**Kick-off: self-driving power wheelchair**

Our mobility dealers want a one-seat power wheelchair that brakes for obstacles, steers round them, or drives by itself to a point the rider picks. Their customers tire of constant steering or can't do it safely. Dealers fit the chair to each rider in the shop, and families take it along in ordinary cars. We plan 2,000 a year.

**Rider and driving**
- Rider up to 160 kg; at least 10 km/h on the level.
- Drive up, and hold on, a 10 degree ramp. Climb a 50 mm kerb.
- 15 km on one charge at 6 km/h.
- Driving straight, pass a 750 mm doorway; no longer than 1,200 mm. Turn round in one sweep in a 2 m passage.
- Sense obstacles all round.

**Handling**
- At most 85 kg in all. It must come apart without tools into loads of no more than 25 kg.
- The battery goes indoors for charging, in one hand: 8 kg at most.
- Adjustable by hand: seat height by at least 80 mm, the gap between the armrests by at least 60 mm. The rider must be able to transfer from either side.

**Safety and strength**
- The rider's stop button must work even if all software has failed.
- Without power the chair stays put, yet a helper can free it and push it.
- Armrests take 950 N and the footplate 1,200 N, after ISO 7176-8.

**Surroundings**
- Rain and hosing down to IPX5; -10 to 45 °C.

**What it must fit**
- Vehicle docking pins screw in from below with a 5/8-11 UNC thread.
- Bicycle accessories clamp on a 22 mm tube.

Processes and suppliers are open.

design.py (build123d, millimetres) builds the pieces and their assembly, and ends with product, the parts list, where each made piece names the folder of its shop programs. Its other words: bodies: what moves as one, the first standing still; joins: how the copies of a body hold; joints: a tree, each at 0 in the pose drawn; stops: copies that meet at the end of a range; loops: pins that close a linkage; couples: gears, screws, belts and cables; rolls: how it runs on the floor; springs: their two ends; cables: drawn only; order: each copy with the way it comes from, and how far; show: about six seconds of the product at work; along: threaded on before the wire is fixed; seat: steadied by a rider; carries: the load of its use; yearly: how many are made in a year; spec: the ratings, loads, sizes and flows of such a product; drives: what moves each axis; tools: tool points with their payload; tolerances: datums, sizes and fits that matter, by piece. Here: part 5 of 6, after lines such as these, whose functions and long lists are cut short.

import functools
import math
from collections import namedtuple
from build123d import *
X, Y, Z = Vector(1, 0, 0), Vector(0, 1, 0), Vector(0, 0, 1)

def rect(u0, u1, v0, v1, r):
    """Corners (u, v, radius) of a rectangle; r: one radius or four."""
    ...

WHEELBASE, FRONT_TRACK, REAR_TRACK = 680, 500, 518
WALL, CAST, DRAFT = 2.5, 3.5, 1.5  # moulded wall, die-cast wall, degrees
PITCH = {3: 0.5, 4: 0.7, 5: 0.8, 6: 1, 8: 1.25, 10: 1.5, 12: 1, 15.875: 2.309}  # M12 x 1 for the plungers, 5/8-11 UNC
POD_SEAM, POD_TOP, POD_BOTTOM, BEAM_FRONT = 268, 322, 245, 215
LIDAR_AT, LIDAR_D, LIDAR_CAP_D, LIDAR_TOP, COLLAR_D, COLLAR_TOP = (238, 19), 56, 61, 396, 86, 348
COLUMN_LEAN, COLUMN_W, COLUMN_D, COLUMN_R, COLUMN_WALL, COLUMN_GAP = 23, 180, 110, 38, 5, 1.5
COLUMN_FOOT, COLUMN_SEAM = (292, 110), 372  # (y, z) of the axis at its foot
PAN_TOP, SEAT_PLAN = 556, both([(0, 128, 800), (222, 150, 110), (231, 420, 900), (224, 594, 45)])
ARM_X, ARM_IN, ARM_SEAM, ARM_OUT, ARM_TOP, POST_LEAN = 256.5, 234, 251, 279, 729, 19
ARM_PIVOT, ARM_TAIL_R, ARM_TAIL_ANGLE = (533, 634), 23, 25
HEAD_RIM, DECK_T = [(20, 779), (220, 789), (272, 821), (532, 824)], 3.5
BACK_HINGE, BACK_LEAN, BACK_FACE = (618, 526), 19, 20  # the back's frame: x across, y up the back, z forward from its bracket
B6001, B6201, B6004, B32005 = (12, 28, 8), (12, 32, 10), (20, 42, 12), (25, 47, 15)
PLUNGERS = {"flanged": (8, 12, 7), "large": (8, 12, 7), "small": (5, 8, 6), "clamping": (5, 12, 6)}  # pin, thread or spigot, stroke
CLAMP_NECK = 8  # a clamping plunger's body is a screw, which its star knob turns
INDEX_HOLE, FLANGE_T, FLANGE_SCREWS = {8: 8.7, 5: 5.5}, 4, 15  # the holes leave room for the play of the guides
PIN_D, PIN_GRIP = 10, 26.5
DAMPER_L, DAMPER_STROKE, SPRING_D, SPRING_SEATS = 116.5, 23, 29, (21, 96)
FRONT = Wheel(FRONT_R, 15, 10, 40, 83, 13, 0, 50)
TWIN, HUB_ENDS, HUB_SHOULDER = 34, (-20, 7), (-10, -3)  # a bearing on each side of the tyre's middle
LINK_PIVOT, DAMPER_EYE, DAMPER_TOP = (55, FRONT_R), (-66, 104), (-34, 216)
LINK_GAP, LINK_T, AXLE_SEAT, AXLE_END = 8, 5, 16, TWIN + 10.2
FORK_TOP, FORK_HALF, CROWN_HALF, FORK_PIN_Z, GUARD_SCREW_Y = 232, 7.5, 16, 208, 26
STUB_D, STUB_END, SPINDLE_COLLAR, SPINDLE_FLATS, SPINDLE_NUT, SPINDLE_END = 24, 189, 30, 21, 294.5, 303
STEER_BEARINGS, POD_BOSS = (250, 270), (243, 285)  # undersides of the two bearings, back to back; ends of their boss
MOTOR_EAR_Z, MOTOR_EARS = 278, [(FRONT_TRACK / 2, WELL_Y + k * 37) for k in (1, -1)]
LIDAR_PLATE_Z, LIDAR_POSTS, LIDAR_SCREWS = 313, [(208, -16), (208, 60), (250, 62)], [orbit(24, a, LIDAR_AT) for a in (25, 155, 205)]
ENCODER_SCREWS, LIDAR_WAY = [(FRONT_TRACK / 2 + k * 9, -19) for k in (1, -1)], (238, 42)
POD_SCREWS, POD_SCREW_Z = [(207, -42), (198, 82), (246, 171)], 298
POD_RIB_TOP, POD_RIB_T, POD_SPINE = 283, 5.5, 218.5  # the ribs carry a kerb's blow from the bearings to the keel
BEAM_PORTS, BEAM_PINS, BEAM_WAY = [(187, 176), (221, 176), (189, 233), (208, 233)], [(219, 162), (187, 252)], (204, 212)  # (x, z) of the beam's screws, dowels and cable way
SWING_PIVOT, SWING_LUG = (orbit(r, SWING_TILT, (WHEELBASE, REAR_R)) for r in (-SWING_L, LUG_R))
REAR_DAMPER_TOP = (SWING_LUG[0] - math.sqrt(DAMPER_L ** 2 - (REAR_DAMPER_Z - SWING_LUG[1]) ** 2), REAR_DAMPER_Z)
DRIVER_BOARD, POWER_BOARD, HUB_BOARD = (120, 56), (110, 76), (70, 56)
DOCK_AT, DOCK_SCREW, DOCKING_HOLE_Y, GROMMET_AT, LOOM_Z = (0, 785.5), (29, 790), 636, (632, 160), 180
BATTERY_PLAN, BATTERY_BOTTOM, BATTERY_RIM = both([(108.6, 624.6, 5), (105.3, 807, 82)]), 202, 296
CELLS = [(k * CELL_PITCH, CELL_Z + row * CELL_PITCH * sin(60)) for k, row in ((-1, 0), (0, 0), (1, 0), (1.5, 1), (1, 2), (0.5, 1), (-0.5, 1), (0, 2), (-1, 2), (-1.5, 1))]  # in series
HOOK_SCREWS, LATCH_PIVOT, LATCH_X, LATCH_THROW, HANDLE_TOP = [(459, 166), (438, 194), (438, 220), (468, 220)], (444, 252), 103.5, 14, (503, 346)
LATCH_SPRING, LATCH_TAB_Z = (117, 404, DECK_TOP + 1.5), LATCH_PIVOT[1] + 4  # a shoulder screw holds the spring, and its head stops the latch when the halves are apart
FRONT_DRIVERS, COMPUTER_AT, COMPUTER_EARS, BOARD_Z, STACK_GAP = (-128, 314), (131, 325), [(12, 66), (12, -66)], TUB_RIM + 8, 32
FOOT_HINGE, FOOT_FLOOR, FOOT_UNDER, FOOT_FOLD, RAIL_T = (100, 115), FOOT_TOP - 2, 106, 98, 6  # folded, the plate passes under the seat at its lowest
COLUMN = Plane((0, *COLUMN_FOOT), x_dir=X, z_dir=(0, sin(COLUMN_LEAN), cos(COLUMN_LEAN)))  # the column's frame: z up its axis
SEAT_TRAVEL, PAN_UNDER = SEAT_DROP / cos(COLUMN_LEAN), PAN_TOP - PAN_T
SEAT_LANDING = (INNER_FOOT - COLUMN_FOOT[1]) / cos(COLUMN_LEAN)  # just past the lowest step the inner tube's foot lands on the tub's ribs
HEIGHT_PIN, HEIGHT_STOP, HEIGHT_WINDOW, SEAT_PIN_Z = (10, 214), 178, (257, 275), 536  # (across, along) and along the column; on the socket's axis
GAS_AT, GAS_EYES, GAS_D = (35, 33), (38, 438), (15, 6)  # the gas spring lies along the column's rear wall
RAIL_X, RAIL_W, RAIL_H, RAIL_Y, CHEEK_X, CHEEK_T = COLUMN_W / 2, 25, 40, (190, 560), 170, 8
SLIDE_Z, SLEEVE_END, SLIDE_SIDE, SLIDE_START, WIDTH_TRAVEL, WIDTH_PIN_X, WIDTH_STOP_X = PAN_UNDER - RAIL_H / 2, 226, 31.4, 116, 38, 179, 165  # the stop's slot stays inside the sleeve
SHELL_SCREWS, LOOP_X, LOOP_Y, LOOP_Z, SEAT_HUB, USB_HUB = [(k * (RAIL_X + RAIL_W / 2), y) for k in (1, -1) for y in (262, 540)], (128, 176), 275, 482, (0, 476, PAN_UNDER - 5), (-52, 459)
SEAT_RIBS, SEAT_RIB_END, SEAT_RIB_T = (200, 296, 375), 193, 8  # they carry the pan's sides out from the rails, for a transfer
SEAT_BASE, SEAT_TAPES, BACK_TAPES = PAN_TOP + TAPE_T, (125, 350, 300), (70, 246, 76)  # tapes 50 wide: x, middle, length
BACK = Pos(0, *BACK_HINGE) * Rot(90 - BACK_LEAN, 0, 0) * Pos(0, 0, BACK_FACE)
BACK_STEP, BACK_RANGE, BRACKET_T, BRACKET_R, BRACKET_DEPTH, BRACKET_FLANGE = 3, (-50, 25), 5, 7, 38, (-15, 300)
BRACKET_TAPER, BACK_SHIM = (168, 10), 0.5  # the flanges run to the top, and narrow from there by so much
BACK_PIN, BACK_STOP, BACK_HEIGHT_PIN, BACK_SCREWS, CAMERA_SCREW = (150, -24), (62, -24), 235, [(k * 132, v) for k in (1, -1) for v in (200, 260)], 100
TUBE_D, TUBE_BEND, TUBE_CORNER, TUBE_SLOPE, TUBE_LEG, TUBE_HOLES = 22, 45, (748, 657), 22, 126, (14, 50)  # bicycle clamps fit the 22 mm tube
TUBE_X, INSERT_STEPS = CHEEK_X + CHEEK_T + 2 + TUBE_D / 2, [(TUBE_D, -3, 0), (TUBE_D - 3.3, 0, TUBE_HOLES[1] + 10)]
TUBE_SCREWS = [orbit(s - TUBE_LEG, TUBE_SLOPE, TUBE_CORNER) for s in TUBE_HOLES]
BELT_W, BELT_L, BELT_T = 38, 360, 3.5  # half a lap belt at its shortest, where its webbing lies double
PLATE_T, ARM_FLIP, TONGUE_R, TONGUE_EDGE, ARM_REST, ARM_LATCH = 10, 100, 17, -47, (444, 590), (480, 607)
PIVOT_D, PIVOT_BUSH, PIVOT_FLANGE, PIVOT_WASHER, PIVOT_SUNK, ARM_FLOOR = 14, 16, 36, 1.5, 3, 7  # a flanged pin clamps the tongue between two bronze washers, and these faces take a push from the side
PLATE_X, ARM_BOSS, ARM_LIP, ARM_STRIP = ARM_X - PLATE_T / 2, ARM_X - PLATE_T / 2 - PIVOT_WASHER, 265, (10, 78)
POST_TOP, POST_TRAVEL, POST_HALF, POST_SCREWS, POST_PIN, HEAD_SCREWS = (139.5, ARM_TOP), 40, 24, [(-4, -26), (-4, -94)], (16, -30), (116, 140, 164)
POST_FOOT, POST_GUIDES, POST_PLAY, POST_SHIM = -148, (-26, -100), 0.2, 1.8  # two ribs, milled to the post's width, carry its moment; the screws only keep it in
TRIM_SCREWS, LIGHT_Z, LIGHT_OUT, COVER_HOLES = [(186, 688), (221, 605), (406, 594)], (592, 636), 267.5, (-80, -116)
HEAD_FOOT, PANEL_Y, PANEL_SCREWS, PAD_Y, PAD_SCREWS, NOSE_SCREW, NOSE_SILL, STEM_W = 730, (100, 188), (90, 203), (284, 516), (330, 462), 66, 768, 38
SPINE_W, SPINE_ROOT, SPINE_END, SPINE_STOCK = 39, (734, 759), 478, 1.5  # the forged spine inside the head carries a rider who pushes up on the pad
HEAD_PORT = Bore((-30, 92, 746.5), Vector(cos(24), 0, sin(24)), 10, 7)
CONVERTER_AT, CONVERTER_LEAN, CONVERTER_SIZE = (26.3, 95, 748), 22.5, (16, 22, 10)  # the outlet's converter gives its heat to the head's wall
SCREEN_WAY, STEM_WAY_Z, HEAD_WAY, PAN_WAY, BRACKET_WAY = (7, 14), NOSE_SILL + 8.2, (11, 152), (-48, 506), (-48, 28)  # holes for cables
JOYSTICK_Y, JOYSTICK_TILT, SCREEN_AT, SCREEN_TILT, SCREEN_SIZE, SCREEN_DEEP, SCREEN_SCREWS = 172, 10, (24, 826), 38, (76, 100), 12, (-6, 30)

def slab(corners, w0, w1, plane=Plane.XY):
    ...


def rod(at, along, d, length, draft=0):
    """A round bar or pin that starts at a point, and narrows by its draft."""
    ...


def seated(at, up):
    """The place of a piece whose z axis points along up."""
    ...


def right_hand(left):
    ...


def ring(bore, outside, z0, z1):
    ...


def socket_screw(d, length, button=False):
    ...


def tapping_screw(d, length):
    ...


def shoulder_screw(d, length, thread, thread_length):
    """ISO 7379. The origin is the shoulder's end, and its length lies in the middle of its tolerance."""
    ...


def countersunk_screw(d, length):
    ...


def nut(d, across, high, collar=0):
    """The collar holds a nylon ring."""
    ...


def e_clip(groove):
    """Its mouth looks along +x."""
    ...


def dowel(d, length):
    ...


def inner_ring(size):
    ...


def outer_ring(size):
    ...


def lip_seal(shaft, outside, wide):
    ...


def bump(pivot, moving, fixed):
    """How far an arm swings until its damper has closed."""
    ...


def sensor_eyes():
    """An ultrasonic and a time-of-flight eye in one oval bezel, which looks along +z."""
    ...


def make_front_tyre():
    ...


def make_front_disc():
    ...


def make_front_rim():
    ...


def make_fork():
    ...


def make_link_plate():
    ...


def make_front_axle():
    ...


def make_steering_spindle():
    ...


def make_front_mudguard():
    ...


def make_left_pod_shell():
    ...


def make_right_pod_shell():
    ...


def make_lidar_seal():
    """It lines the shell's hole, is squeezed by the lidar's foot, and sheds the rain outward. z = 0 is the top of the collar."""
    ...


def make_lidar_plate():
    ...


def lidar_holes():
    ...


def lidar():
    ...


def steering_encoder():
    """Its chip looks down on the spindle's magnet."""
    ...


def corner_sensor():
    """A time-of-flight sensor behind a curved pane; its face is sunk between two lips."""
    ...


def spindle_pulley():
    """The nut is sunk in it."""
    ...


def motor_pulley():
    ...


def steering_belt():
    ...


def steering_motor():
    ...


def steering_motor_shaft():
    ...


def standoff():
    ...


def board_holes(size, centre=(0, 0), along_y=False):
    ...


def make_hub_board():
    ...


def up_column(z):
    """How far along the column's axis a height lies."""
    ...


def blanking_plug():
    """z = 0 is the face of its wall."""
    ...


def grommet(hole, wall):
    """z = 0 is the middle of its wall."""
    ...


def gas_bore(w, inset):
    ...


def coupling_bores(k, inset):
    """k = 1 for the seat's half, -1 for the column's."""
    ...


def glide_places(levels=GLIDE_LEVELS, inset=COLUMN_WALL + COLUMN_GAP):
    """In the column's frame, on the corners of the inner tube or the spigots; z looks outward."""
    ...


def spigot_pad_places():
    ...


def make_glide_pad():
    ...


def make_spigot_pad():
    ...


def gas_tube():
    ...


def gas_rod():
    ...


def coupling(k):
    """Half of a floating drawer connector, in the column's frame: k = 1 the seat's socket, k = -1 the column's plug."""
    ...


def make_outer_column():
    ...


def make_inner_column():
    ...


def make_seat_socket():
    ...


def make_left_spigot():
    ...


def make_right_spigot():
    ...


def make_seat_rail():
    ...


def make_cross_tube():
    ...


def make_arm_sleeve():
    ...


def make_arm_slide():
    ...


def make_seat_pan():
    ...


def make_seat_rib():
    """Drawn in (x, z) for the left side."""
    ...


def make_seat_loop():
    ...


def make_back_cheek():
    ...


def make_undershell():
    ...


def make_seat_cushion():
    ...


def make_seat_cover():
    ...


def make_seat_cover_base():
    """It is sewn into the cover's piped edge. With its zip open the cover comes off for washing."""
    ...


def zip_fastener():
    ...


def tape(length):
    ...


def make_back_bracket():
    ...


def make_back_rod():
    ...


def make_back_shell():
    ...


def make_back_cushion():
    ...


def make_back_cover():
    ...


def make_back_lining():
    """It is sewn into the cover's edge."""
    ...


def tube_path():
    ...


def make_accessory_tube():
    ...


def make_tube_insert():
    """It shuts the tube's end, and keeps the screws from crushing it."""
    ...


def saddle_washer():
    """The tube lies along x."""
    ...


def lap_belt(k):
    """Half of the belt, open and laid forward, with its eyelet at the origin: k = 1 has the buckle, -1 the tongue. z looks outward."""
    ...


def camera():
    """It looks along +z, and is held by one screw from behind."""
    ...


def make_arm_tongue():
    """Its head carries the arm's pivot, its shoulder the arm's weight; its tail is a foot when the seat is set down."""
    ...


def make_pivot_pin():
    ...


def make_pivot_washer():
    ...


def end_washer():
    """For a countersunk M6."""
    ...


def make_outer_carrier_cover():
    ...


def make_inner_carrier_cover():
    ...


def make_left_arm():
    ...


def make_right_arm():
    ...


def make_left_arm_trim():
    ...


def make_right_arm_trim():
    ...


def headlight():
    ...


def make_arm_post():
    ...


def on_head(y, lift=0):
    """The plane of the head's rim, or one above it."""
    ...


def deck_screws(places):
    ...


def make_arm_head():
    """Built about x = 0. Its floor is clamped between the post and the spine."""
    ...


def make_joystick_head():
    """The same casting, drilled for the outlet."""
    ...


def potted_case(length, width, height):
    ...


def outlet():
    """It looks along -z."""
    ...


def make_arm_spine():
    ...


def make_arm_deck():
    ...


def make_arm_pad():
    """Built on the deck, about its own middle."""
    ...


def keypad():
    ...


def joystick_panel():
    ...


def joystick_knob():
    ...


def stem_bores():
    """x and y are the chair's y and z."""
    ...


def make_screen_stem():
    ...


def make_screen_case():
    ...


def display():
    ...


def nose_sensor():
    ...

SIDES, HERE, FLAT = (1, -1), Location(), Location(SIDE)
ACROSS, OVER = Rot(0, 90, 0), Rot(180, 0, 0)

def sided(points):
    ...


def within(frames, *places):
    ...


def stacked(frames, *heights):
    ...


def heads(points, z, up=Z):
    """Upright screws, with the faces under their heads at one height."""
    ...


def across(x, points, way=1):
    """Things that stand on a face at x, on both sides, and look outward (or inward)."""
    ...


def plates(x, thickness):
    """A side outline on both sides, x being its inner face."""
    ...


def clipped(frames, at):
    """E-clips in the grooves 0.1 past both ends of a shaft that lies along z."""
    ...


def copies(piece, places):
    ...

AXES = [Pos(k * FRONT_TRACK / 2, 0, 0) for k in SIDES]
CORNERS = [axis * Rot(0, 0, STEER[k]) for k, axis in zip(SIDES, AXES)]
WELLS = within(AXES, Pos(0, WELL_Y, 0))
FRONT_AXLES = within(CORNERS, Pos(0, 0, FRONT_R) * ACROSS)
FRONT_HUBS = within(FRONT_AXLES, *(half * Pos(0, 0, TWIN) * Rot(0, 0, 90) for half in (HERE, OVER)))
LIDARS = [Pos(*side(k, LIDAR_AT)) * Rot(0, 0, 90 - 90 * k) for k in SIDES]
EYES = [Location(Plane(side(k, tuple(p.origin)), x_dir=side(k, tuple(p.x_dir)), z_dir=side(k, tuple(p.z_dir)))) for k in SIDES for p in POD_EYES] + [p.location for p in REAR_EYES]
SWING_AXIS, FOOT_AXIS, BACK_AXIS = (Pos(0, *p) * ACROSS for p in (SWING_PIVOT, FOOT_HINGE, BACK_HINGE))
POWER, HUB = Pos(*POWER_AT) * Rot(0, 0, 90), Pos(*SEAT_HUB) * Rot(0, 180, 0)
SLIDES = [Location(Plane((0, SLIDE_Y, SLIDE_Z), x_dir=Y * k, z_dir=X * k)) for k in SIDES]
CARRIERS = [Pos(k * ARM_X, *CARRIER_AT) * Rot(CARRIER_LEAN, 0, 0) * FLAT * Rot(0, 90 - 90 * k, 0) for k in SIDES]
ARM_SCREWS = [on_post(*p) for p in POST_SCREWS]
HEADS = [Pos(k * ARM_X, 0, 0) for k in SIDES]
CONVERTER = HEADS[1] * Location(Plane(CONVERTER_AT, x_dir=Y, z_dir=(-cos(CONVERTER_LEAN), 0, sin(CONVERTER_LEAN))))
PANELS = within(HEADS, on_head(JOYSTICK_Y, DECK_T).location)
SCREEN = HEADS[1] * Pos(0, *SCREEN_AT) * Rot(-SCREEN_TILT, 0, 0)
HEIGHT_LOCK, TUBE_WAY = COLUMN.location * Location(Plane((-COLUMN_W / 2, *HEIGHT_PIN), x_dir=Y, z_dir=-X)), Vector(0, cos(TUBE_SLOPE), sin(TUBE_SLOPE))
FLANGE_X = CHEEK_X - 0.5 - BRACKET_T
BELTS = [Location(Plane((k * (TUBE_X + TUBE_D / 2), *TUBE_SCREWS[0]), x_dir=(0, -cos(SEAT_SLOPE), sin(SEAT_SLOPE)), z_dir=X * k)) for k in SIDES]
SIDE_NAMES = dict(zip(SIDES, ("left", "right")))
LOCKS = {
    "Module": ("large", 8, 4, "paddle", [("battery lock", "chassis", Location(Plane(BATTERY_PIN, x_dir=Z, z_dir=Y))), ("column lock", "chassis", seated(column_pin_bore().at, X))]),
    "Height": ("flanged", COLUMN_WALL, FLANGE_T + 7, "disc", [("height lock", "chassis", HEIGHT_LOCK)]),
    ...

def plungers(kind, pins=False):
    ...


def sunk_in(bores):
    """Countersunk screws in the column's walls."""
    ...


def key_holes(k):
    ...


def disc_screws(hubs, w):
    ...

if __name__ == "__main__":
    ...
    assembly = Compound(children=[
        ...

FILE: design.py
        *copies(dowel(6, 18), [seated((x, BEAM_FRONT - 6, z), Y) for x, z in sided(BEAM_PINS)]),  # Pod dowel
        *copies(blanking_plug(), [seated(b.at + Y * 1.4, -Y) for k in SIDES for b in key_holes(k)]),  # Blanking plug
        make_left_pod_shell(),  # Left pod shell-1
        make_right_pod_shell(),  # Right pod shell-1
        *copies(tapping_screw(4.2, 13), heads(sided(POD_SCREWS), POD_SCREW_Z - 3, -Z)),  # Shell screw
        *copies(outer_ring(B32005), stacked(AXES, *STEER_BEARINGS)),  # Steering bearing outer ring
        *copies(inner_ring(B32005), stacked(AXES, *STEER_BEARINGS)),  # Steering bearing inner ring
        *copies(ring(B32005[0] + 0.1, 31, B32005[2], STEER_BEARINGS[1] - STEER_BEARINGS[0]), stacked(AXES, STEER_BEARINGS[0])),  # Bearing spacer
        *copies(lip_seal(SPINDLE_COLLAR, B32005[1], 7), [axis * Pos(0, 0, STEER_BEARINGS[0]) * OVER for axis in AXES]),  # Steering seal
        *copies(make_steering_spindle(), CORNERS),  # Steering spindle
        *copies(spindle_pulley(), CORNERS),  # Spindle pulley
        *copies(nut(16, 24, 8), stacked(CORNERS, SPINDLE_NUT)),  # Spindle nut
        *copies(steering_motor(), WELLS),  # Steering motor
        *copies(steering_motor_shaft(), WELLS),  # Steering motor shaft
        *copies(motor_pulley(), WELLS),  # Motor pulley
        *copies(steering_belt(), AXES),  # Steering belt
        *copies(socket_screw(4, 10, True), heads(sided(MOTOR_EARS), MOTOR_EAR_Z + 4)),  # Motor screw
        *copies(standoff(), heads(sided(LIDAR_POSTS), 0)),  # Standoff
        *copies(make_lidar_plate(), [Pos(0, 0, LIDAR_PLATE_Z), Pos(0, 0, LIDAR_PLATE_Z + 3) * Rot(0, 180, 0)]),  # Lidar plate
        *copies(socket_screw(4, 10, True), heads(sided(LIDAR_POSTS), LIDAR_PLATE_Z + 3)),  # Plate screw
        *copies(lidar(), LIDARS),  # Lidar
        *copies(ring(44, LIDAR_D, COLLAR_TOP + 1, LIDAR_TOP - 8), LIDARS),  # Lidar window
        *copies(make_lidar_seal(), stacked(LIDARS, COLLAR_TOP)),  # Lidar seal
        *copies(socket_screw(3, 8, True), heads(sided(LIDAR_SCREWS), LIDAR_PLATE_Z, -Z)),  # Lidar screw
        *copies(steering_encoder(), AXES),  # Steering encoder
        *copies(socket_screw(3, 6, True), heads(sided(ENCODER_SCREWS), LIDAR_PLATE_Z + 3)),  # Encoder screw
        *copies(sensor_eyes(), EYES),  # Range sensor pair
        corner_sensor(),  # Left corner sensor-1
        right_hand(corner_sensor()),  # Right corner sensor-1
        # Forks and front wheels
        *copies(make_fork(), CORNERS),  # Fork
        *copies(dowel(6, 2 * CROWN_HALF), within(CORNERS, Pos(-CROWN_HALF, 0, FORK_PIN_Z) * ACROSS)),  # Fork dowel
        *copies(ring(PIN_D + 0.02, 12, -FORK_HALF, FORK_HALF), within(CORNERS, Pos(0, *LINK_PIVOT) * ACROSS)),  # Link bush
        *copies(make_link_plate(), within(CORNERS, *plates(LINK_GAP, LINK_T))),  # Link plate
        *copies(make_front_axle(), FRONT_AXLES),  # Front axle
        *copies(make_front_mudguard(), CORNERS),  # Front mudguard
        *copies(socket_screw(3, 8, True), within(CORNERS, *heads([(0, k * GUARD_SCREW_Y) for k in SIDES], FORK_TOP + WALL))),  # Front mudguard screw
        *copies(make_front_rim(), FRONT_HUBS),  # Front rim
        *copies(make_front_tyre(), FRONT_HUBS),  # Front tyre
        *copies(outer_ring(B6201), stacked(FRONT_HUBS, HUB_ENDS[0], HUB_SHOULDER[1])),  # Wheel bearing outer ring
        *copies(inner_ring(B6201), stacked(FRONT_HUBS, HUB_ENDS[0], HUB_SHOULDER[1])),  # Wheel bearing inner ring
        *copies(e_clip(9), within(FRONT_HUBS, Pos(0, 0, HUB_ENDS[1] + 0.125))),  # Wheel clip
        *copies(make_front_disc(), FRONT_HUBS),  # Front disc
        *copies(tapping_screw(2.9, 9.5), disc_screws(FRONT_HUBS, FRONT)),  # Front disc screw
        # Column and seat
        COLUMN.location * make_outer_column(),  # Outer column-1
        COLUMN.location * make_inner_column(),  # Inner column-1
        COLUMN.location * seated((COLUMN_W / 2, 0, HEIGHT_STOP), X) * socket_screw(8, 12, True),  # Height stop screw-1
        *copies(make_glide_pad(), [COLUMN.location * p.location for p in glide_places()]),  # Glide pad
        COLUMN.location * gas_tube(),  # Gas spring tube-1
        COLUMN.location * gas_rod(),  # Gas spring rod-1
        *copies(countersunk_screw(6, 12), sunk_in([gas_bore(GAS_EYES[0], 0), gas_bore(GAS_EYES[1], COLUMN_WALL + COLUMN_GAP)])),  # Gas spring screw
        COLUMN.location * coupling(-1),  # Column plug-1
        COLUMN.location * coupling(1),  # Seat receptacle-1
        *copies(countersunk_screw(4, 12), sunk_in(coupling_bores(-1, COLUMN_WALL + COLUMN_GAP) + coupling_bores(1, 0))),  # Coupling screw
        COLUMN.location * make_seat_socket(),  # Seat socket-1
        COLUMN.location * make_left_spigot(),  # Left spigot-1
        COLUMN.location * make_right_spigot(),  # Right spigot-1
        *copies(make_spigot_pad(), [COLUMN.location * p.location for p in spigot_pad_places()]),  # Spigot pad
        Pos(0, 0, PAN_UNDER) * make_seat_pan(),  # Seat pan-1
        *copies(make_seat_rail(), [Pos(k * (RAIL_X + RAIL_W / 2), 0, SLIDE_Z) * Rot(-90, 0, 0) for k in SIDES]),  # Seat rail
        *copies(make_seat_rib(), [Location(Plane((0, y + k * SEAT_RIB_T / 2, 0), x_dir=X * k, z_dir=Y * -k)) for k in SIDES for y in SEAT_RIBS]),  # Seat rib
        Pos(0, RAIL_Y[1] + RAIL_W / 2, SLIDE_Z) * FLAT * make_cross_tube(),  # Cross tube-1
        *copies(make_arm_sleeve(), SLIDES),  # Arm sleeve
        *copies(make_back_cheek(), plates(CHEEK_X, CHEEK_T)),  # Back cheek
        *copies(make_seat_loop(), heads(sided([(sum(LOOP_X) / 2, LOOP_Y)]), 0)),  # Seat loop
        HUB * make_hub_board(),  # Hub board-1
        *copies(ring(3.2, 6, 0, 5), heads(board_holes(HUB_BOARD, SEAT_HUB), SEAT_HUB[2])),  # Hub spacer
        *copies(socket_screw(3, 10, True), heads(board_holes(HUB_BOARD, SEAT_HUB), SEAT_HUB[2] - 1.6, -Z)),  # Hub screw
        Pos(*USB_HUB, PAN_UNDER) * slab(rect(-14, 14, -12, 12, 3), -10, 0),  # USB hub-1
        make_undershell(),  # Undershell-1
        *copies(tapping_screw(4.2, 13), heads(SHELL_SCREWS, PAN_UNDER - RAIL_H - WALL, -Z)),  # Undershell screw
        make_seat_cushion(),  # Seat cushion-1
        make_seat_cover(),  # Seat cover-1
        Pos(0, 0, SEAT_BASE) * make_seat_cover_base(),  # Seat cover base-1
        Pos(0, 0, SEAT_BASE) * zip_fastener(),  # Seat zip-1
        *copies(tape(SEAT_TAPES[2]), heads(sided([SEAT_TAPES[:2]]), PAN_TOP)),  # Seat tape
        make_accessory_tube(),  # Accessory tube-1
        *copies(socket_screw(6, 30, True), across(TUBE_X + TUBE_D / 2, TUBE_SCREWS[1:])),  # Tube screw
        BELTS[0] * lap_belt(1),  # Left lap belt-1
        BELTS[1] * lap_belt(-1),  # Right lap belt-1
        *copies(socket_screw(6, 35, True), across(TUBE_X + TUBE_D / 2 + BELT_T, TUBE_SCREWS[:1])),  # Belt screw
        *copies(make_tube_insert(), [Location(Plane(tube_path()[n], x_dir=X, z_dir=TUBE_WAY)) for n in (0, -1)]),  # Tube insert
        *copies(saddle_washer(), [Location(Plane(p, x_dir=TUBE_WAY, z_dir=(p[0], 0, 0))) for p in sided([(CHEEK_X + CHEEK_T, *q) for q in TUBE_SCREWS])]),  # Saddle washer
        *copies(ring(13, 15.94, RAIL_X - COLUMN_WALL, RAIL_X + RAIL_W), SLIDES),  # Cable bush
        # Back
        BACK * make_back_bracket(),  # Back bracket-1
        BACK * Pos(*BRACKET_WAY, -BRACKET_T / 2) * OVER * grommet(10, BRACKET_T),  # Bracket grommet-1
        BACK_AXIS * make_back_rod(),  # Back rod-1
        *copies(e_clip(8), clipped([BACK_AXIS], CHEEK_X + CHEEK_T)),  # Back rod clip
        *copies(socket_screw(6, 12, True), within([BACK], *across(FLANGE_X, [BACK_STOP], -1))),  # Back stop screw
        BACK * make_back_shell(),  # Back shell-1
        *copies(ring(8.1, 14, 0, BACK_SHIM), within([BACK], *heads(BACK_SCREWS, -BRACKET_T - 0.3, -Z))),  # Back washer
        *copies(shoulder_screw(8, BRACKET_T + 1, 6, 10), within([BACK], *heads(BACK_SCREWS, 0, -Z))),  # Back slide screw
        BACK * make_back_cushion(),  # Back cushion-1
        BACK * make_back_cover(),  # Back cover-1
        BACK * make_back_lining(),  # Back lining-1
        *copies(tape(BACK_TAPES[2]), within([BACK], *heads(sided([BACK_TAPES[:2]]), 3))),  # Back tape
        BACK * Pos(0, CAMERA_SCREW, -BRACKET_T) * OVER * camera(),  # Rear camera-1
        BACK * Pos(0, CAMERA_SCREW, 0) * socket_screw(5, 12, True),  # Camera screw-1
        # Arms
        *copies(make_arm_slide(), SLIDES),  # Arm slide
        *copies(socket_screw(6, 8, True), within(SLIDES, seated((RAIL_H / 2, 0, WIDTH_STOP_X), X))),  # Width stop screw
        *copies(make_arm_tongue(), plates(PLATE_X, PLATE_T)),  # Arm tongue
        *copies(make_outer_carrier_cover(), CARRIERS),  # Outer carrier cover
        *copies(make_inner_carrier_cover(), CARRIERS),  # Inner carrier cover
        *copies(tapping_screw(2.9, 19), within(CARRIERS, *heads([(0, v) for v in COVER_HOLES], -PLATE_T / 2 - 2, -Z))),  # Carrier screw
        make_left_arm(),  # Left arm-1
        make_right_arm(),  # Right arm-1
        *copies(ring(8.1, 14, 0, POST_SHIM), across(PLATE_X + PLATE_T + 0.15, ARM_SCREWS)),  # Arm washer
        *copies(shoulder_screw(8, 12, 6, 11), across(PLATE_X, ARM_SCREWS)),  # Arm shoulder screw
        *copies(ring(PIVOT_D + 0.02, PIVOT_BUSH, 0, PLATE_T), across(PLATE_X, [ARM_PIVOT])),  # Pivot bush
        *copies(make_pivot_washer(), [p * Pos(*ARM_PIVOT) for pair in zip(plates(ARM_BOSS, PIVOT_WASHER), plates(PLATE_X + PLATE_T, PIVOT_WASHER)) for p in pair]),  # Pivot washer
        *copies(make_pivot_pin(), across(PLATE_X + PLATE_T + PIVOT_WASHER, [ARM_PIVOT], -1)),  # Pivot pin
        *copies(end_washer(), across(ARM_IN + PIVOT_SUNK, [ARM_PIVOT], -1)),  # Pivot end washer
        *copies(countersunk_screw(6, 16), across(ARM_IN + PIVOT_SUNK - 4, [ARM_PIVOT], -1)),  # Arm pivot screw
        make_left_arm_trim(),  # Left arm trim-1
        make_right_arm_trim(),  # Right arm trim-1
        *copies(tapping_screw(2.9, 9.5), across(ARM_SEAM - 2.5, TRIM_SCREWS, -1)),  # Trim screw
        headlight(),  # Left headlight-1
        right_hand(headlight()),  # Right headlight-1
        *copies(make_arm_post(), plates(PLATE_X, PLATE_T)),  # Arm post
        HEADS[0] * make_arm_head(),  # Arm head-1
        HEADS[1] * make_joystick_head(),  # Joystick head-1
        HEADS[1] * Location(Plane(HEAD_PORT.at, x_dir=Y, z_dir=HEAD_PORT.along)) * outlet(),  # Outlet-1
        CONVERTER * potted_case(*CONVERTER_SIZE),  # Outlet converter-1
        *copies(make_arm_spine(), HEADS),  # Arm spine
        *copies(socket_screw(6, 40), within(HEADS, *heads([(0, y) for y in HEAD_SCREWS], SPINE_ROOT[1]))),  # Head screw
        *copies(ring(9.4, 10.95, 0, 4), heads(sided([(ARM_X + HEAD_WAY[0], HEAD_WAY[1])]), HEAD_FOOT)),  # Head bush
        *copies(make_arm_deck(), HEADS),  # Arm deck
        *copies(tapping_screw(4.2, 13), within(HEADS, *deck_screws(PANEL_SCREWS[:1]))),  # Arm deck screw

        *copies(socket_screw(4, 12, True), within(HEADS, *deck_screws(PANEL_SCREWS[1:] + PAD_SCREWS))),  # Spine screw
        *copies(make_arm_pad(), within(HEADS, on_head(sum(PAD_Y) / 2, DECK_T).location)),  # Arm pad
        PANELS[0] * keypad(),  # Keypad-1
        PANELS[1] * joystick_panel(),  # Joystick panel-1
        PANELS[1] * joystick_knob(),  # Joystick knob-1
        HEADS[0] * nose_sensor(),  # Nose sensor-1
        HEADS[1] * FLAT * make_screen_stem(),  # Screen stem-1
        *copies(tapping_screw(4.2, 13), within(HEADS, Pos(0, NOSE_SCREW, NOSE_SILL + 5))),  # Nose screw
        SCREEN * make_screen_case(),  # Screen case-1
        *copies(socket_screw(3, 8, True), within([SCREEN], *heads([(0, s) for s in SCREEN_SCREWS], 2 - SCREEN_DEEP))),  # Screen screw
        SCREEN * display(),  # Display-1
        HEADS[1] * FLAT * seated(stem_bores()[-1].at, X) * rod((0, 0, -1), Z, 13.9, 12),  # Front camera-1
        # Locks
        *plungers("Module"),  # Module plunger
        *plungers("Module", True),  # Module plunger pin
        *plungers("Height"),  # Height plunger
        *plungers("Height", True),  # Height plunger pin
        *copies(countersunk_screw(4, 8), within([HEIGHT_LOCK], *heads([(0, k * FLANGE_SCREWS) for k in SIDES], FLANGE_T))),  # Height lock screw
        *plungers("Seat"),  # Seat plunger
        *plungers("Seat", True),  # Seat plunger pin
        *plungers("Width"),  # Width plunger
        *plungers("Width", True),  # Width plunger pin
        *plungers("Arm"),  # Arm plunger
        *plungers("Arm", True),  # Arm plunger pin
        *plungers("Post"),  # Post plunger
        *plungers("Post", True),  # Post plunger pin
        *plungers("Back"),  # Back plunger
        *plungers("Back", True),  # Back plunger pin
    ])


# The product


def named(*names, k=0):
    """Copies by their piece's name. "Name*3" has three a side; k picks a side, and with 0 both."""
    out = []
    for name in names:
        piece, _, n = name.partition("*")
        n = int(n or 1)
        out += [piece] if piece[-1].isdigit() else [f"{piece}-{i + 1}" for i in range(n * (k < 0), n * (1 + (k <= 0))) if i // n == (k < 0) or not k][:n * (2 - abs(k))]
    return out


def made(material, finish, *names, **words):
    return {n: {"folder": n.lower().replace(" ", "_").replace("-", "_"), "material": material, "finish": finish, **words} for n in names}


def bought(what, *names, **words):
    return {n: {"bought": what, **words} for n in names}


def thread(d, start, end, male=False, pitch=None):
    return {"male": male, "d": d, "pitch": pitch or PITCH[d], "from": list(start), "to": list(end)}


def wall_thread(d, bore, depth):
    """The tapped hole behind a bore in the column's wall."""
    return thread(d, *(Vector(bore.at) + bore.along * s for s in (bore.depth, bore.depth + depth)))


def point(place, local=(0, 0, 0)):
    return [round(c, 3) for c in (place * Pos(*local)).position]


def way(place, local=Z):
    return [round(c, 6) for c in (place * Pos(local)).position - place.position]


def hinge(name, on, place, axis=Z, span=None, moves=None, **words):
    return {"name": name, "type": "hinge", "on": on, "moves": moves or name, "at": point(place), "axis": way(place, axis), **({"range": list(span)} if span else {}), **words}


def slide(name, on, place, axis, span, moves=None, **words):
    return {**hinge(name, on, place, axis, span, moves, **words), "type": "slide"}


def put(names, place, *moves, k=0, **words):
    """A step of assembly. The moves lead outward from the copies' place, and are given in the frame of place."""
    copies_, moves = [n for name in names.split(", ") for n in ([name] if name[0] == "@" else named(name, k=k))], [way(place, m) for m in moves]
    route = {"path": moves} if len(moves) > 1 else {"from": list(Vector(moves[0]).normalized()), "travel": Vector(moves[0]).length} if moves else {}
    return {"put": copies_, **route, **words}


def group(name, *steps):
    return {"group": name, "steps": list(steps)}


DARK, GREY, BLACK, PALE, STEEL, ANODISED = "#2c2d30 paint", "#3a3c40 plastic", "#18181a plastic", "#dcdcda plastic", "zinc steel", "black anodised aluminium"
UNIT = {"finish": BLACK, "material": "PC"}
FRONT_BUMP, REAR_BUMP = bump(LINK_PIVOT, DAMPER_EYE, DAMPER_TOP), bump(SWING_PIVOT, SWING_LUG, REAR_DAMPER_TOP)
STEER_RANGE = (61, 100)  # as the outer and as the inner wheel of a turn
TOP_RPM, WHEEL_TORQUE, STEER_TORQUE, STEER_SPEED = 247, (38, 76), (7, 15), 300

PIECES = {
    **made("aluminium A380", DARK, "Rear frame", "Swing arm", "Motor cup", "Rear rim", "Front rim", "Centre tub", "Centre deck", "Footplate", "Left pod base", "Right pod base", "Back shell", "Left arm", "Right arm", "Arm head", "Joystick head"),
    **made("aluminium 6063-T6", DARK, "Left beam", "Right beam", "Outer column", "Inner column", "Seat socket", "Left spigot", "Right spigot", "Seat loop", "Screen stem"),
    **made("aluminium 6061-T6", DARK, "Fork", "Back cheek", "Arm tongue", "Seat rail", "Seat rib", "Cross tube", "Arm sleeve", "Arm slide"),
    **made("aluminium 6061-T6", ANODISED, "Tube insert", "Magnet holder", "Arm spine"),
    **made("aluminium 5052-H32", DARK, "Seat pan", "Back bracket"),
    **made("aluminium 5052-H32", ANODISED, "Lidar plate"),
    **made("steel C45", STEEL, "Joint rod", "Swing shaft", "Front axle", "Footplate rod", "Back rod"),
    **made("alloy steel 42CrMo4", STEEL, "Output shaft", "Rotor shaft", "Steering spindle", "Pivot pin"),
    **made("phosphor bronze", "bronze", "Pivot washer"),
    **made("structural steel S355", DARK, "Hook plate", "Latch plate", "Latch rod", "Latch tab", "Anti-tip bar", "Anti-tip leg"),
    **made("structural steel S355", "blackened steel", "Link plate", "Arm post"),  # black zinc, thin enough for their fits
    **made("mild steel S235", DARK, "Latch handle", "Accessory tube"),
    **made("aluminium 5052-H32", "aluminium", "Bus bar"),
    **made("spring steel", "#d8c018 paint", "Front spring", "Rear spring"),
    **made("stainless steel 304", "stainless steel", "Latch spring"),
    **made("PC-ABS", GREY, "Rear cover", "Left pod shell", "Right pod shell", "Outer carrier cover", "Inner carrier cover", "Arm deck", "Screen case"),
    **made("PC-ABS", PALE, "Left arm trim", "Right arm trim"),
    **made("PC-ABS V0", GREY, "Battery tub", "Battery lid", "Cell holder"),
    **made("ASA", GREY, "Rear disc", "Front disc", "Rear mudguard", "Front mudguard", "Undershell"),
    **made("ABS", GREY, "Beam cap"),
    **made("acetal (POM)", BLACK, "Glide pad", "Spigot pad"),
    **made("rubber NR", "black rubber", "Rear tyre", "Front tyre"),
    **made("rubber EPDM", "#37383a rubber", "Foot mat"),
    **made("rubber EPDM", "black rubber", "Lidar seal"),
    **made("foam", "foam", "Seat cushion", "Back cushion"),
    **made("fabric", "#141416 fabric", "Seat cover", "Seat cover base", "Back cover", "Back lining"),
    **made("foam", "#141416 rubber", "Arm pad"),
    **made("foam", "black rubber", "Way seal", "Loom seal", "Frame gasket", "Bay gasket", "Lid gasket"),  # closed-cell
    **made("FR4", "green", "Driver board", "Power board", "Hub board"),
    # Screws into metal, and the plain nuts of the rollers, are set with medium thread lock
    **bought("ISO7380 M3x6", "Encoder screw"), **bought("ISO7380 M3x8", "Board screw", "Lidar screw", "Screen screw", "Front mudguard screw"), **bought("ISO7380 M3x10", "Hub screw"),
    **bought("ISO7380 M4x10", "Dock screw", "Motor screw", "Plate screw"), **bought("ISO7380 M4x8", "Computer screw", "Socket screw"), **bought("ISO10642 M4x8", "Height lock screw"),
    **bought("ISO4762 M4x16", "Brake screw", "Deck screw"), **bought("ISO7380 M4x12", "Spine screw"),
    **bought("ISO7380 M5x12", "Camera screw"), **bought("ISO7380 M5x16", "Rear mudguard screw"), **bought("ISO4762 M5x20", "Tie screw"),
    **bought("ISO7380 M6x8", "Width stop screw"), **bought("ISO7380 M6x12", "Back stop screw"), **bought("ISO7380 M6x16", "Anti-tip screw", "Tub screw"),
    **bought("ISO4762 M6x10", "Keeper screw"), **bought("ISO4762 M6x20", "Pod screw"), **bought("ISO4762 M6x40", "Head screw"), **bought("ISO7380 M6x30", "Tube screw", finish="blackened steel"), **bought("ISO7380 M6x35", "Belt screw", finish="blackened steel"), **bought("ISO7380 M8x12", "Height stop screw", finish="blackened steel"),
    **bought("ISO7380 M8x14", "Hook screw"), **bought("ISO2338 8x14", "Hook dowel"), **bought("ISO10642 M6x12", "Gas spring screw"), **bought("ISO10642 M4x12", "Coupling screw"),
    **bought("ISO7380 M8x12", "Wheel bolt"), **bought("TAPPING 2.9x9.5", "Rear disc screw", "Front disc screw", "Trim screw", finish="blackened steel"), **bought("TAPPING 2.9x19", "Carrier screw"),
    **bought("TAPPING 4.2x13", "Shell screw", "Undershell screw", "Arm deck screw", "Nose screw", finish="blackened steel"), **bought("TAPPING 4.2x16", "Cover screw", "Lid screw"),
    **bought("all-metal self-locking thin nut M16 x 1.5", "Spindle nut", material="steel", finish=STEEL, threads=[thread(16, (0, 0, 0), (0, 0, 8), pitch=1.5)]),
    **bought("ISO7040 M5", "Mudguard nut"), **bought("ISO4032 M8", "Roller nut"), **bought("ISO2338 6x32", "Fork dowel"), **bought("ISO2338 6x18", "Pod dowel"),
    **bought("DIN6799 8", "Link pin clip", "Lug pin clip", "Footplate clip", "Back rod clip"), **bought("DIN6799 9", "Wheel clip"), **bought("MAGNET 6x3", "Encoder magnet"),  # magnetised across its diameter
    **bought("circlip DIN 471 20 x 1.2", "Swing shaft clip", "Output clip", material="spring steel", finish=STEEL),
    **bought("BEARING 6004", "Output bearing outer ring", "Output bearing inner ring"),
    **bought("BEARING 6001", "Rotor bearing outer ring", "Rotor bearing inner ring"), **bought("BEARING 6201", "Wheel bearing outer ring", "Wheel bearing inner ring"),
    **bought("taper roller bearing 32005 25 x 47 x 15", "Steering bearing outer ring", material="bearing steel 100Cr6", finish="steel", grams=80),  # with the rollers
    **bought("taper roller bearing 32005 25 x 47 x 15", "Steering bearing inner ring", material="bearing steel 100Cr6", finish="steel", grams=35),
    **bought("shoulder screw ISO 7379 10 x 16 M8", "Roller axle", "Damper screw", material="steel", finish="blackened steel", threads=[thread(8, (0, 0, 0), (0, 0, -13), True)]),
    **bought("shoulder screw ISO 7379 8 x 12 M6", "Arm shoulder screw", material="steel", finish="blackened steel", threads=[thread(6, (0, 0, 0), (0, 0, -11), True)]),
    **bought("shoulder screw ISO 7379 8 x 30 M6", "Latch stop screw", material="steel", finish="blackened steel", threads=[thread(6, (0, 0, 0), (0, 0, -11), True)]),
    **bought("shim washer DIN 988 8 x 14 x 1.8", "Arm washer", material="steel", finish=STEEL), **bought("shim washer DIN 988 8 x 14 x 0.5", "Back washer", material="steel", finish=STEEL),
    **bought("ISO10642 M6x16", "Arm pivot screw", finish="blackened steel"),  # with a locking patch; it is tightened until the arm has no play and still flips by hand
    **bought("countersunk shaft end washer 25 x 4, for M6", "Pivot end washer", material="steel", finish="blackened steel"),
    **bought("plain bush 14 x 16 x 10, PTFE lined", "Pivot bush", material="phosphor bronze", finish="bronze"),
    **bought("shoulder screw 8 x 6 M6", "Back slide screw", material="steel", finish="blackened steel", threads=[thread(6, (0, 0, 0), (0, 0, -10), True)]),
    **bought("grooved clevis pin 10 x 26.5, hardened", "Link pin", "Lug pin", material="steel", finish=STEEL),
    **bought("spacer sleeve 20 x 26 x 16", "Shaft sleeve", material="stainless steel 304", finish="stainless steel"),
    **bought("plain bush 20 x 23 x 20, PTFE lined", "Swing bush", material="phosphor bronze", finish="bronze"),
    **bought("plain bush 10 x 12 x 15, PTFE lined", "Link bush", material="phosphor bronze", finish="bronze"),
    **bought("flanged blind bush 8.8 x 12 x 9", "Latch bush", material="stainless steel 304", finish="stainless steel"),
    **bought("lip seal NBR 25 x 42 x 7", "Output seal", material="rubber NBR", finish="black rubber"),
    **bought("lip seal NBR 30 x 47 x 7", "Steering seal", material="rubber NBR", finish="black rubber"),
    **bought("rubber washer EPDM 5 x 14 x 2.5", "Rubber washer", material="rubber EPDM", finish="black rubber"),
    **bought("sealing washer EPDM 4.2 x 8 x 1", "Lid screw seal", material="rubber EPDM", finish="black rubber"),
    **bought("self-adhesive vent membrane on a polyester backing, 12 x 0.4, IP67", "Battery vent", material="PET", finish="white plastic"),
    **bought("slit cable seal EPDM 8, for one lead", "Sensor cable seal", material="rubber EPDM", finish="black rubber"),
    **bought("slit cable seal EPDM 18, for six leads", "Grommet", material="rubber EPDM", finish="black rubber"),
    **bought("slit cable seal EPDM 18, for two leads", "Loom grommet", material="rubber EPDM", finish="black rubber"),
    **bought("umbrella drain valve EPDM 19, for a hole of 5, without preload", "Drain valve", material="rubber EPDM", finish="black rubber"),
    **bought("set screw M8 x 10 with acetal tip and locking patch", "Glide screw", material="stainless steel 304", finish="blackened steel", threads=[thread(8, (0, 0, 10), (0, 0, 1.5), True)]),
    **bought("gas spring 6/15, 200 N, 120 stroke, damped at both ends, with M6 end fittings", "Gas spring tube", material="steel", finish="blackened steel", grams=150, threads=[wall_thread(6, gas_bore(GAS_EYES[1], COLUMN_WALL + COLUMN_GAP), 10)]),
    **bought("gas spring 6/15, 200 N, 120 stroke, damped at both ends, with M6 end fittings", "Gas spring rod", material="steel", finish="chrome", grams=55, threads=[wall_thread(6, gas_bore(GAS_EYES[0], 0), 10)]),
    **bought("floating drawer connector, 12 ways, 3 A, with a shielded pair: plug", "Column plug", **UNIT, grams=16, threads=[wall_thread(4, b, 9) for b in coupling_bores(-1, COLUMN_WALL + COLUMN_GAP)]),
    **bought("floating drawer connector, 12 ways, 3 A, with a shielded pair: receptacle", "Seat receptacle", **UNIT, grams=18, threads=[wall_thread(4, b, 9) for b in coupling_bores(1, 0)]),
    **bought("USB 2.0 hub module, 3 ports, 5 V, with locking plugs, self-adhesive", "USB hub", **UNIT, grams=9),
    **bought("cable grommet EPDM 10 x 5", "Bracket grommet", material="rubber EPDM", finish="black rubber"),
    **bought("nylon cable bush 13 x 16 x 30", "Cable bush", material="PA6", finish=BLACK),
    **bought("nylon cable bush 9.4 x 11 x 4", "Head bush", material="PA6", finish=BLACK),
    **bought("blanking plug EPDM 12 x 3.5", "Blanking plug", material="rubber EPDM", finish="black rubber"),
    **bought("slit cable seal EPDM 16, for four leads", "Motor cable seal", material="rubber EPDM", finish="black rubber"),
    **bought("wave washer 23 x 27.5 x 0.3 for bearing 6001, 2.5 free, 60 N", "Wave washer", material="spring steel", finish="blackened steel", flexible=True),
    **bought("saddle washer M6 for tube 22", "Saddle washer", material="aluminium 6061-T6", finish=ANODISED),
    **bought("lap belt 38 wide, adjustable from 800 to 1500, with eyelets for M6: half with buckle", "Left lap belt", material="PET", finish="#141416 fabric", grams=150),
    **bought("lap belt 38 wide, adjustable from 800 to 1500, with eyelets for M6: half with tongue", "Right lap belt", material="PET", finish="#141416 fabric", grams=100),
    **bought("thermal pad 7 x 46 x 2, 5 W/mK, self-adhesive", "Thermal pad", material="silicone", finish="#8fa3b8 rubber"),
    **bought("nylon spacer 3.2 x 6 x 5", "Hub spacer", material="PA6", finish="white plastic"),
    **bought("hook-and-loop tape 50 x 300, the hook side self-adhesive", "Seat tape", material="PA6", finish=BLACK, grams=12),
    **bought("hook-and-loop tape 50 x 76, the hook side self-adhesive", "Back tape", material="PA6", finish=BLACK, grams=3),
    **bought("coil zip, size 5, 360 long", "Seat zip", material="PA6", finish=BLACK, grams=8),
    **bought("anti-tip roller 50 x 16", "Anti-tip roller", material="PA6", finish=BLACK),
    **bought("hexagon spacer M3 x 30, male and female", "Board spacer", material="brass C360", finish="nickel", threads=[thread(3, (0, 0, 0), (0, 0, -6), True), thread(3, (0, 0, STACK_GAP - 1.6), (0, 0, STACK_GAP - 9.6))]),
    **bought("hexagon spacer M4 x 30, male and female", "Standoff", material="steel", finish=STEEL,
             threads=[thread(4, (0, 0, POD_RIB_TOP), (0, 0, POD_RIB_TOP - 7), True), thread(4, (0, 0, LIDAR_PLATE_Z), (0, 0, LIDAR_PLATE_Z - 9))]),
    **bought("oil damper 116.5 x 23 stroke with spring seats and buffers", "Damper body", material="steel", finish="blackened steel", grams=110),
    **bought("oil damper 116.5 x 23 stroke with spring seats and buffers", "Damper rod", material="steel", finish="chrome", threads=[thread(6, (0, 0, SPRING_SEATS[1] - 4), (0, 0, SPRING_SEATS[1] + 4), True)]),
    **bought("clevis M6 with spring seat, for a pin of 10", "Damper clevis", material="steel", finish="blackened steel", threads=[thread(6, (0, 0, SPRING_SEATS[1] - 4), (0, 0, SPRING_SEATS[1] + 6))]),
    **bought("bearing spacer 25 x 31 x 5, ground to the preload", "Bearing spacer", material="steel", finish="steel"),
    **bought("frameless brushless motor 86 x 35, 32 V 500 W, 3.5 Nm rated, 3000 rpm at most, with Hall sensors and thermistor", "Traction stator", material="steel", finish="copper", grams=1050),
    **bought("frameless brushless motor 86 x 35, 32 V 500 W, 3.5 Nm rated, 3000 rpm at most, with Hall sensors and thermistor", "Traction rotor", material="steel", finish="steel", grams=520),
    **bought("planetary reducer 12:1, size 84, 80 Nm", "Reducer case", material="steel", finish="blackened steel", grams=820),
    **bought("planetary reducer 12:1, size 84, 80 Nm", "Reducer sun", material="steel", finish="steel", grams=35),
    **bought("planetary reducer 12:1, size 84, 80 Nm", "Reducer carrier", material="steel", finish="steel", grams=520),
    **bought("spring-applied brake 6 N m, 24 V 14 W, with hand release and its switch", "Brake body", material="steel", finish=STEEL, grams=560),
    **bought("spring-applied brake 6 N m, 24 V 14 W, with hand release and its switch", "Brake disc", material="steel", finish="steel", grams=55),
    **bought("spring-applied brake 6 N m, 24 V 14 W, with hand release and its switch", "Brake release lever", material="steel", finish=DARK, grams=75),
    **bought("magnetic encoder 14 bit 5 V, in a cap", "Wheel encoder", **UNIT, grams=14),
    **bought("absolute magnetic encoder 14 bit 5 V", "Steering encoder", **UNIT, grams=8, threads=[thread(3, (x - FRONT_TRACK / 2, y, LIDAR_PLATE_Z), (x - FRONT_TRACK / 2, y, LIDAR_PLATE_Z - 5)) for x, y in ENCODER_SCREWS]),
    **bought("brushless gear motor 32 V 60 W, planetary 20:1, 3 Nm, with Hall sensors", "Steering motor", material="steel", finish=BLACK, grams=560),
    **bought("brushless gear motor 32 V 60 W, planetary 20:1, 3 Nm, with Hall sensors", "Steering motor shaft", material="steel", finish="steel", grams=30),
    **bought("toothed pulley HTD 5M, 40 teeth, 15 wide", "Spindle pulley", material="aluminium 6061-T6", finish="aluminium"),
    **bought("toothed pulley HTD 5M, 16 teeth, 15 wide, with two flanges", "Motor pulley", material="aluminium 6061-T6", finish="aluminium"),
    **bought("toothed belt HTD 375-5M-15", "Steering belt", material="rubber CR", finish="black rubber"),
    **bought("lidar 360 degrees, 12 V 5 W, Ethernet", "Lidar", material="aluminium 6061-T6", finish=DARK, grams=230, threads=[thread(3, (*p, LIDAR_PLATE_Z + 3), (*p, LIDAR_PLATE_Z + 10)) for p in lidar_holes()]),
    **bought("lidar 360 degrees, 12 V 5 W, Ethernet", "Lidar window", material="PC", finish="#0a0a0c plastic", grams=25),
    **bought("ultrasonic and time-of-flight sensor in a sealed bezel, 5 V", "Range sensor pair", **UNIT, grams=16),
    **bought("time-of-flight sensor with left corner window, 5 V", "Left corner sensor", **UNIT, grams=18),
    **bought("time-of-flight sensor with right corner window, 5 V", "Right corner sensor", **UNIT, grams=18),
    **bought("time-of-flight sensor, 5 V", "Nose sensor", **UNIT, grams=7),
    **bought("USB camera module 5 V, sealed, with M5 socket", "Rear camera", **UNIT, grams=18, threads=[thread(5, (0, 0, 0), (0, 0, 9))]),
    **bought("USB bullet camera module 5 V, 14 across", "Front camera", **UNIT, grams=5),
    **bought("perception computer with heat sink and sensor inputs, 12 V 25 W", "Computer", material="aluminium 6061-T6", finish=ANODISED, grams=620),
    **bought("USB touch display 4 inch, 5 V 2 W", "Display", material="glass", finish="#08090b plastic", grams=62),
    **bought("Hall joystick panel, two channels an axis, with power key, stop button of two contacts, horn key, vibration motor, and sockets for display and camera, 5 V", "Joystick panel", **UNIT, grams=110),
    **bought("Hall joystick panel, two channels an axis, with power key, stop button of two contacts, horn key, vibration motor, and sockets for display and camera, 5 V", "Joystick knob", **UNIT, grams=30),
    **bought("keypad with speaker, 12 V", "Keypad", **UNIT, grams=85),
    **bought("USB-C outlet 10 across, sealed, 12 V 3 A", "Outlet", **UNIT, grams=5),
    **bought("USB power delivery module 30 W, from 18 to 48 V, potted, on heat-conducting tape", "Outlet converter", **UNIT, grams=7),
    **bought("sealed in-line holder with a cap and a low-profile blade fuse 2 A 58 V, self-adhesive", "Fuse holder", **UNIT, grams=6),
    **bought("LED headlight 12 V 2 W, left", "Left headlight", material="PC", finish="#ffffff plastic", grams=6),
    **bought("LED headlight 12 V 2 W, right", "Right headlight", material="PC", finish="#ffffff plastic", grams=6),
    **bought("LED tail lamp 14 across, 0.3 W", "Tail lamp", material="PC", finish="#701010 plastic", grams=2),
    **bought("lithium iron phosphate cell 40135, 3.2 V 20 Ah", "Cell", material="aluminium 5052-H32", finish="#2a62b0 plastic", grams=480),
    **bought("battery management board for 10 cells, with protection, thermistor, 60 A fuse and dock plug", "Battery manager", **UNIT, grams=140),
    **bought("charge socket 36 V 10 A, three poles, sealed, with flap", "Charge socket", **UNIT, grams=12),
    **bought("charge gauge with key", "Charge gauge", **UNIT, grams=18),
    **bought("blade dock socket 60 A, keyed, with floating contacts", "Dock socket", **UNIT, grams=30),
    **bought("keyed hybrid socket 20 A, sealed", "Loom socket", **UNIT, grams=25),
    **bought("keyed hybrid plug 20 A, sealed", "Loom plug", **UNIT, grams=25),
}
for kind, (size, wall, stem, grip, _) in LOCKS.items():
    pin_d, pin_thread, _ = PLUNGERS[size]
    screwed = size != "flanged"
    resting = kind in ("Module", "Seat", "Back")  # a quarter turn keeps these pulled while both hands lift; the others spring back
    what = f"{'clamping' if size == 'clamping' else 'spring'} index plunger {pin_d} " + (f"x M{pin_thread} x {wall:g}, stem {stem}" if screwed else f"with flange, holes {2 * FLANGE_SCREWS} apart")
    what += f", with {grip} knob" + (" and rest position" if resting else ", self-returning")
    PIECES |= bought(what, f"{kind} plunger", material="stainless steel 304", finish="blackened steel", threads=[thread(pin_thread, (0, 0, CLAMP_NECK * (size == "clamping")), (0, 0, -wall), True)] * screwed)
    PIECES |= bought(what, f"{kind} plunger pin", material="stainless steel 420", finish=BLACK)  # hardened

BODIES = {
    "chassis": ["Rear frame-1"],
    "battery": named("Battery tub-1", "Battery lid-1", "Lid gasket-1", "Lid screw*2", "Lid screw seal*2", "Battery vent-1", "Cell holder", "Cell*5", "Bus bar*4", "Bus bar-9", "Battery manager-1", "Charge gauge-1", "Tail lamp", "Latch bush-1", "Charge socket-1"),
    "latch": named("Latch rod-1", "Latch plate", "Latch tab-1", "Latch handle-1"),
    "footplate": ["Footplate-1", "Foot mat-1"],
    "seat": named("Inner column-1", "Seat socket-1", "Left spigot-1", "Right spigot-1", "Spigot pad*2", "Seat pan-1", "Seat rib*3", "Seat rail", "Cross tube-1", "Arm sleeve", "Back cheek", "Seat loop", "Hub board-1", "Hub spacer*2", "Hub screw*2", "Undershell-1",
                  "Undershell screw*2", "Seat cushion-1", "Seat cover-1", "Seat cover base-1", "Seat zip-1", "Seat tape", "Accessory tube-1", "Tube screw", "Left lap belt-1", "Right lap belt-1", "Belt screw", "Tube insert", "Saddle washer*2", "Cable bush", "Back rod-1", "Back rod clip", "Width stop screw",
                  "Glide pad*8", "Gas spring tube-1", "Gas spring screw-2", "Column plug-1", "Seat receptacle-1", "Coupling screw*2", "USB hub-1"),
    "back bracket": named("Back bracket-1", "Bracket grommet-1", "Back stop screw", "Rear camera-1", "Camera screw-1"),
    "back": named("Back shell-1", "Back washer*2", "Back slide screw*2", "Back cushion-1", "Back cover-1", "Back lining-1", "Back tape"),
}
# With its lock pulled the seat lifts off, and unplugs itself. The column then lifts out on its coiled lead, far enough to pull that plug, and with the latch open
# the two halves unhook. The order shows these ways, and no joint does
JOINTS = [
    slide("battery", "chassis", Pos(0, *DOCK_AT[1:], BATTERY_BOTTOM), Z, (0, 110), comes_out=True, holds_by=["Module plunger pin-1", "Latch bush-1"], after={"battery lock": 7}),
    hinge("latch", "chassis", Pos(0, *LATCH_PIVOT), X, (0, LATCH_THROW)),
    hinge("footplate", "chassis", Pos(0, *FOOT_HINGE), -X, (0, FOOT_FOLD), holds_by="hand"),
    slide("seat height", "chassis", COLUMN.location * Pos(0, 0, up_column(COLUMN_SEAM)), Z, (-SEAT_LANDING, 0), "seat", after={"height lock": 7}, holds_by=["Height plunger pin-1", "Inner column-1"]),
    hinge("back angle", "seat", Pos(0, *BACK_HINGE), X, (0, 2 * BACK_STEP), "back bracket", after={f"{s} back angle lock": 6 for s in SIDE_NAMES.values()}, holds_by=["Back plunger pin-1", "Back cheek-1"]),
    slide("back height", "back bracket", BACK * Pos(0, BACK_HEIGHT_PIN, 0), Y, BACK_RANGE, "back", after={"back height lock": 6}, holds_by=["Back plunger pin-3", "Back shell-1"]),
]
STOPS = [("latch", 0, "Latch plate-1", "Joint rod-1"), ("latch", LATCH_THROW, "Latch plate-1", "Centre deck-1"), ("footplate", 0, "Footplate-1", "Centre tub-1"), ("footplate", FOOT_FOLD, "Footplate-1", "Centre tub-1"),
         ("seat height", -SEAT_LANDING, "Inner column-1", "Centre tub-1"), ("seat height", 0, "Inner column-1", "Height stop screw-1"),
         *(("back angle", at, "Back stop screw-1", "Back cheek-1") for at in (0, 2 * BACK_STEP)),
         *(("back height", at, f"Back slide screw-{n}", "Back bracket-1") for at, n in zip(BACK_RANGE, (1, 2)))]
JOINS = [
    ["Joint rod-1", "Rear frame-1", "press"], ["Foot mat-1", "Footplate-1", "glue"],
    *([c, "Seat cover base-1", "sew"] for c in named("Seat cover-1", "Seat zip-1", "Seat tape")), *([c, "Seat pan-1", "glue"] for c in named("Seat tape")),
    *([c, "Back lining-1", "sew"] for c in named("Back cover-1", "Back tape")), *([c, "Back shell-1", "glue"] for c in named("Back tape")),
    ["Latch bush-1", "Battery tub-1", "glue"], ["Charge socket-1", "Battery lid-1", "glue"],  # sealant
    ["Lid gasket-1", "Battery tub-1", "glue"], ["Battery vent-1", "Battery tub-1", "glue"], ["Frame gasket-1", "Rear frame-1", "glue"], ["Bay gasket-1", "Rear cover-1", "glue"],  # self-adhesive
    ["Charge gauge-1", "Battery lid-1", "glue"], ["Battery manager-1", "Battery tub-1", "glue"],
    ["Display-1", "Screen case-1", "glue"], ["Front camera-1", "Screen stem-1", "glue"], ["Range sensor pair-5", "Rear cover-1", "glue"], ["Range sensor pair-6", "Rear cover-1", "glue"],
    *([c, "Seat pan-1", "weld"] for c in named("Left spigot-1", "Right spigot-1", "Seat socket-1", "Seat rail", "Seat rib*3", "Cross tube-1", "Arm sleeve", "Seat loop")),  # TIG
    *([f"Spigot pad-{n}", f"{'Left' if p.origin.X > 0 else 'Right'} spigot-1", "press"] for n, p in enumerate(spigot_pad_places(), 1)),
    *([c, "Cross tube-1", "weld"] for c in named("Seat rail", "Back cheek")),
    *([c, host, "weld"] for c in named("Latch plate") for host in ("Latch rod-1", "Latch handle-1")), ["Latch tab-1", "Latch plate-1", "weld"],
    *([c, "Anti-tip bar-1", "weld"] for c in named("Anti-tip leg")),
    *([f"Bus bar-{i}", f"Cell-{i + j}", "weld"] for i in range(1, len(CELLS)) for j in (0, 1)),  # laser
    *([c, "Rear frame-1", "glue"] for c in named("Thermal pad")), *([c, "Battery tub-1", "glue"] for c in named("Cell holder")), *([c, "Battery lid-1", "glue"] for c in named("Tail lamp")),
    *([c, "Cell holder-1", "glue"] for c in named("Cell*5")), *([c, "Inner column-1", "press"] for c in named("Glide pad*8")), ["USB hub-1", "Seat pan-1", "glue"], ["Loom seal-1", "Centre tub-1", "glue"],
    ["Fuse holder-1", "Centre tub-1", "glue"], ["Outlet converter-1", "Joystick head-1", "glue"],
    *([f"Cable bush-{n}", f"Seat rail-{n}", "glue"] for n in (1, 2)), ["Head bush-1", "Arm head-1", "glue"], ["Head bush-2", "Joystick head-1", "glue"], ["Outlet-1", "Joystick head-1", "glue"],
    *([c, "Rear frame-1", "snap"] for c in named("Grommet", "Loom grommet-1", "Sensor cable seal")),
    *([f"Loom plug-{n}", f"Loom socket-{n}", "press"] for n in (1, 2)),  # mated by hand, and held by their seals and contacts
]
COUPLES, LOOPS, DRIVES, WHEELS = [], [], [], []
SPRINGS = [{"copy": "Latch spring-1", "from": ["chassis", list(LATCH_SPRING)], "to": ["latch", [*LATCH_SPRING[:2], LATCH_TAB_Z]]}]
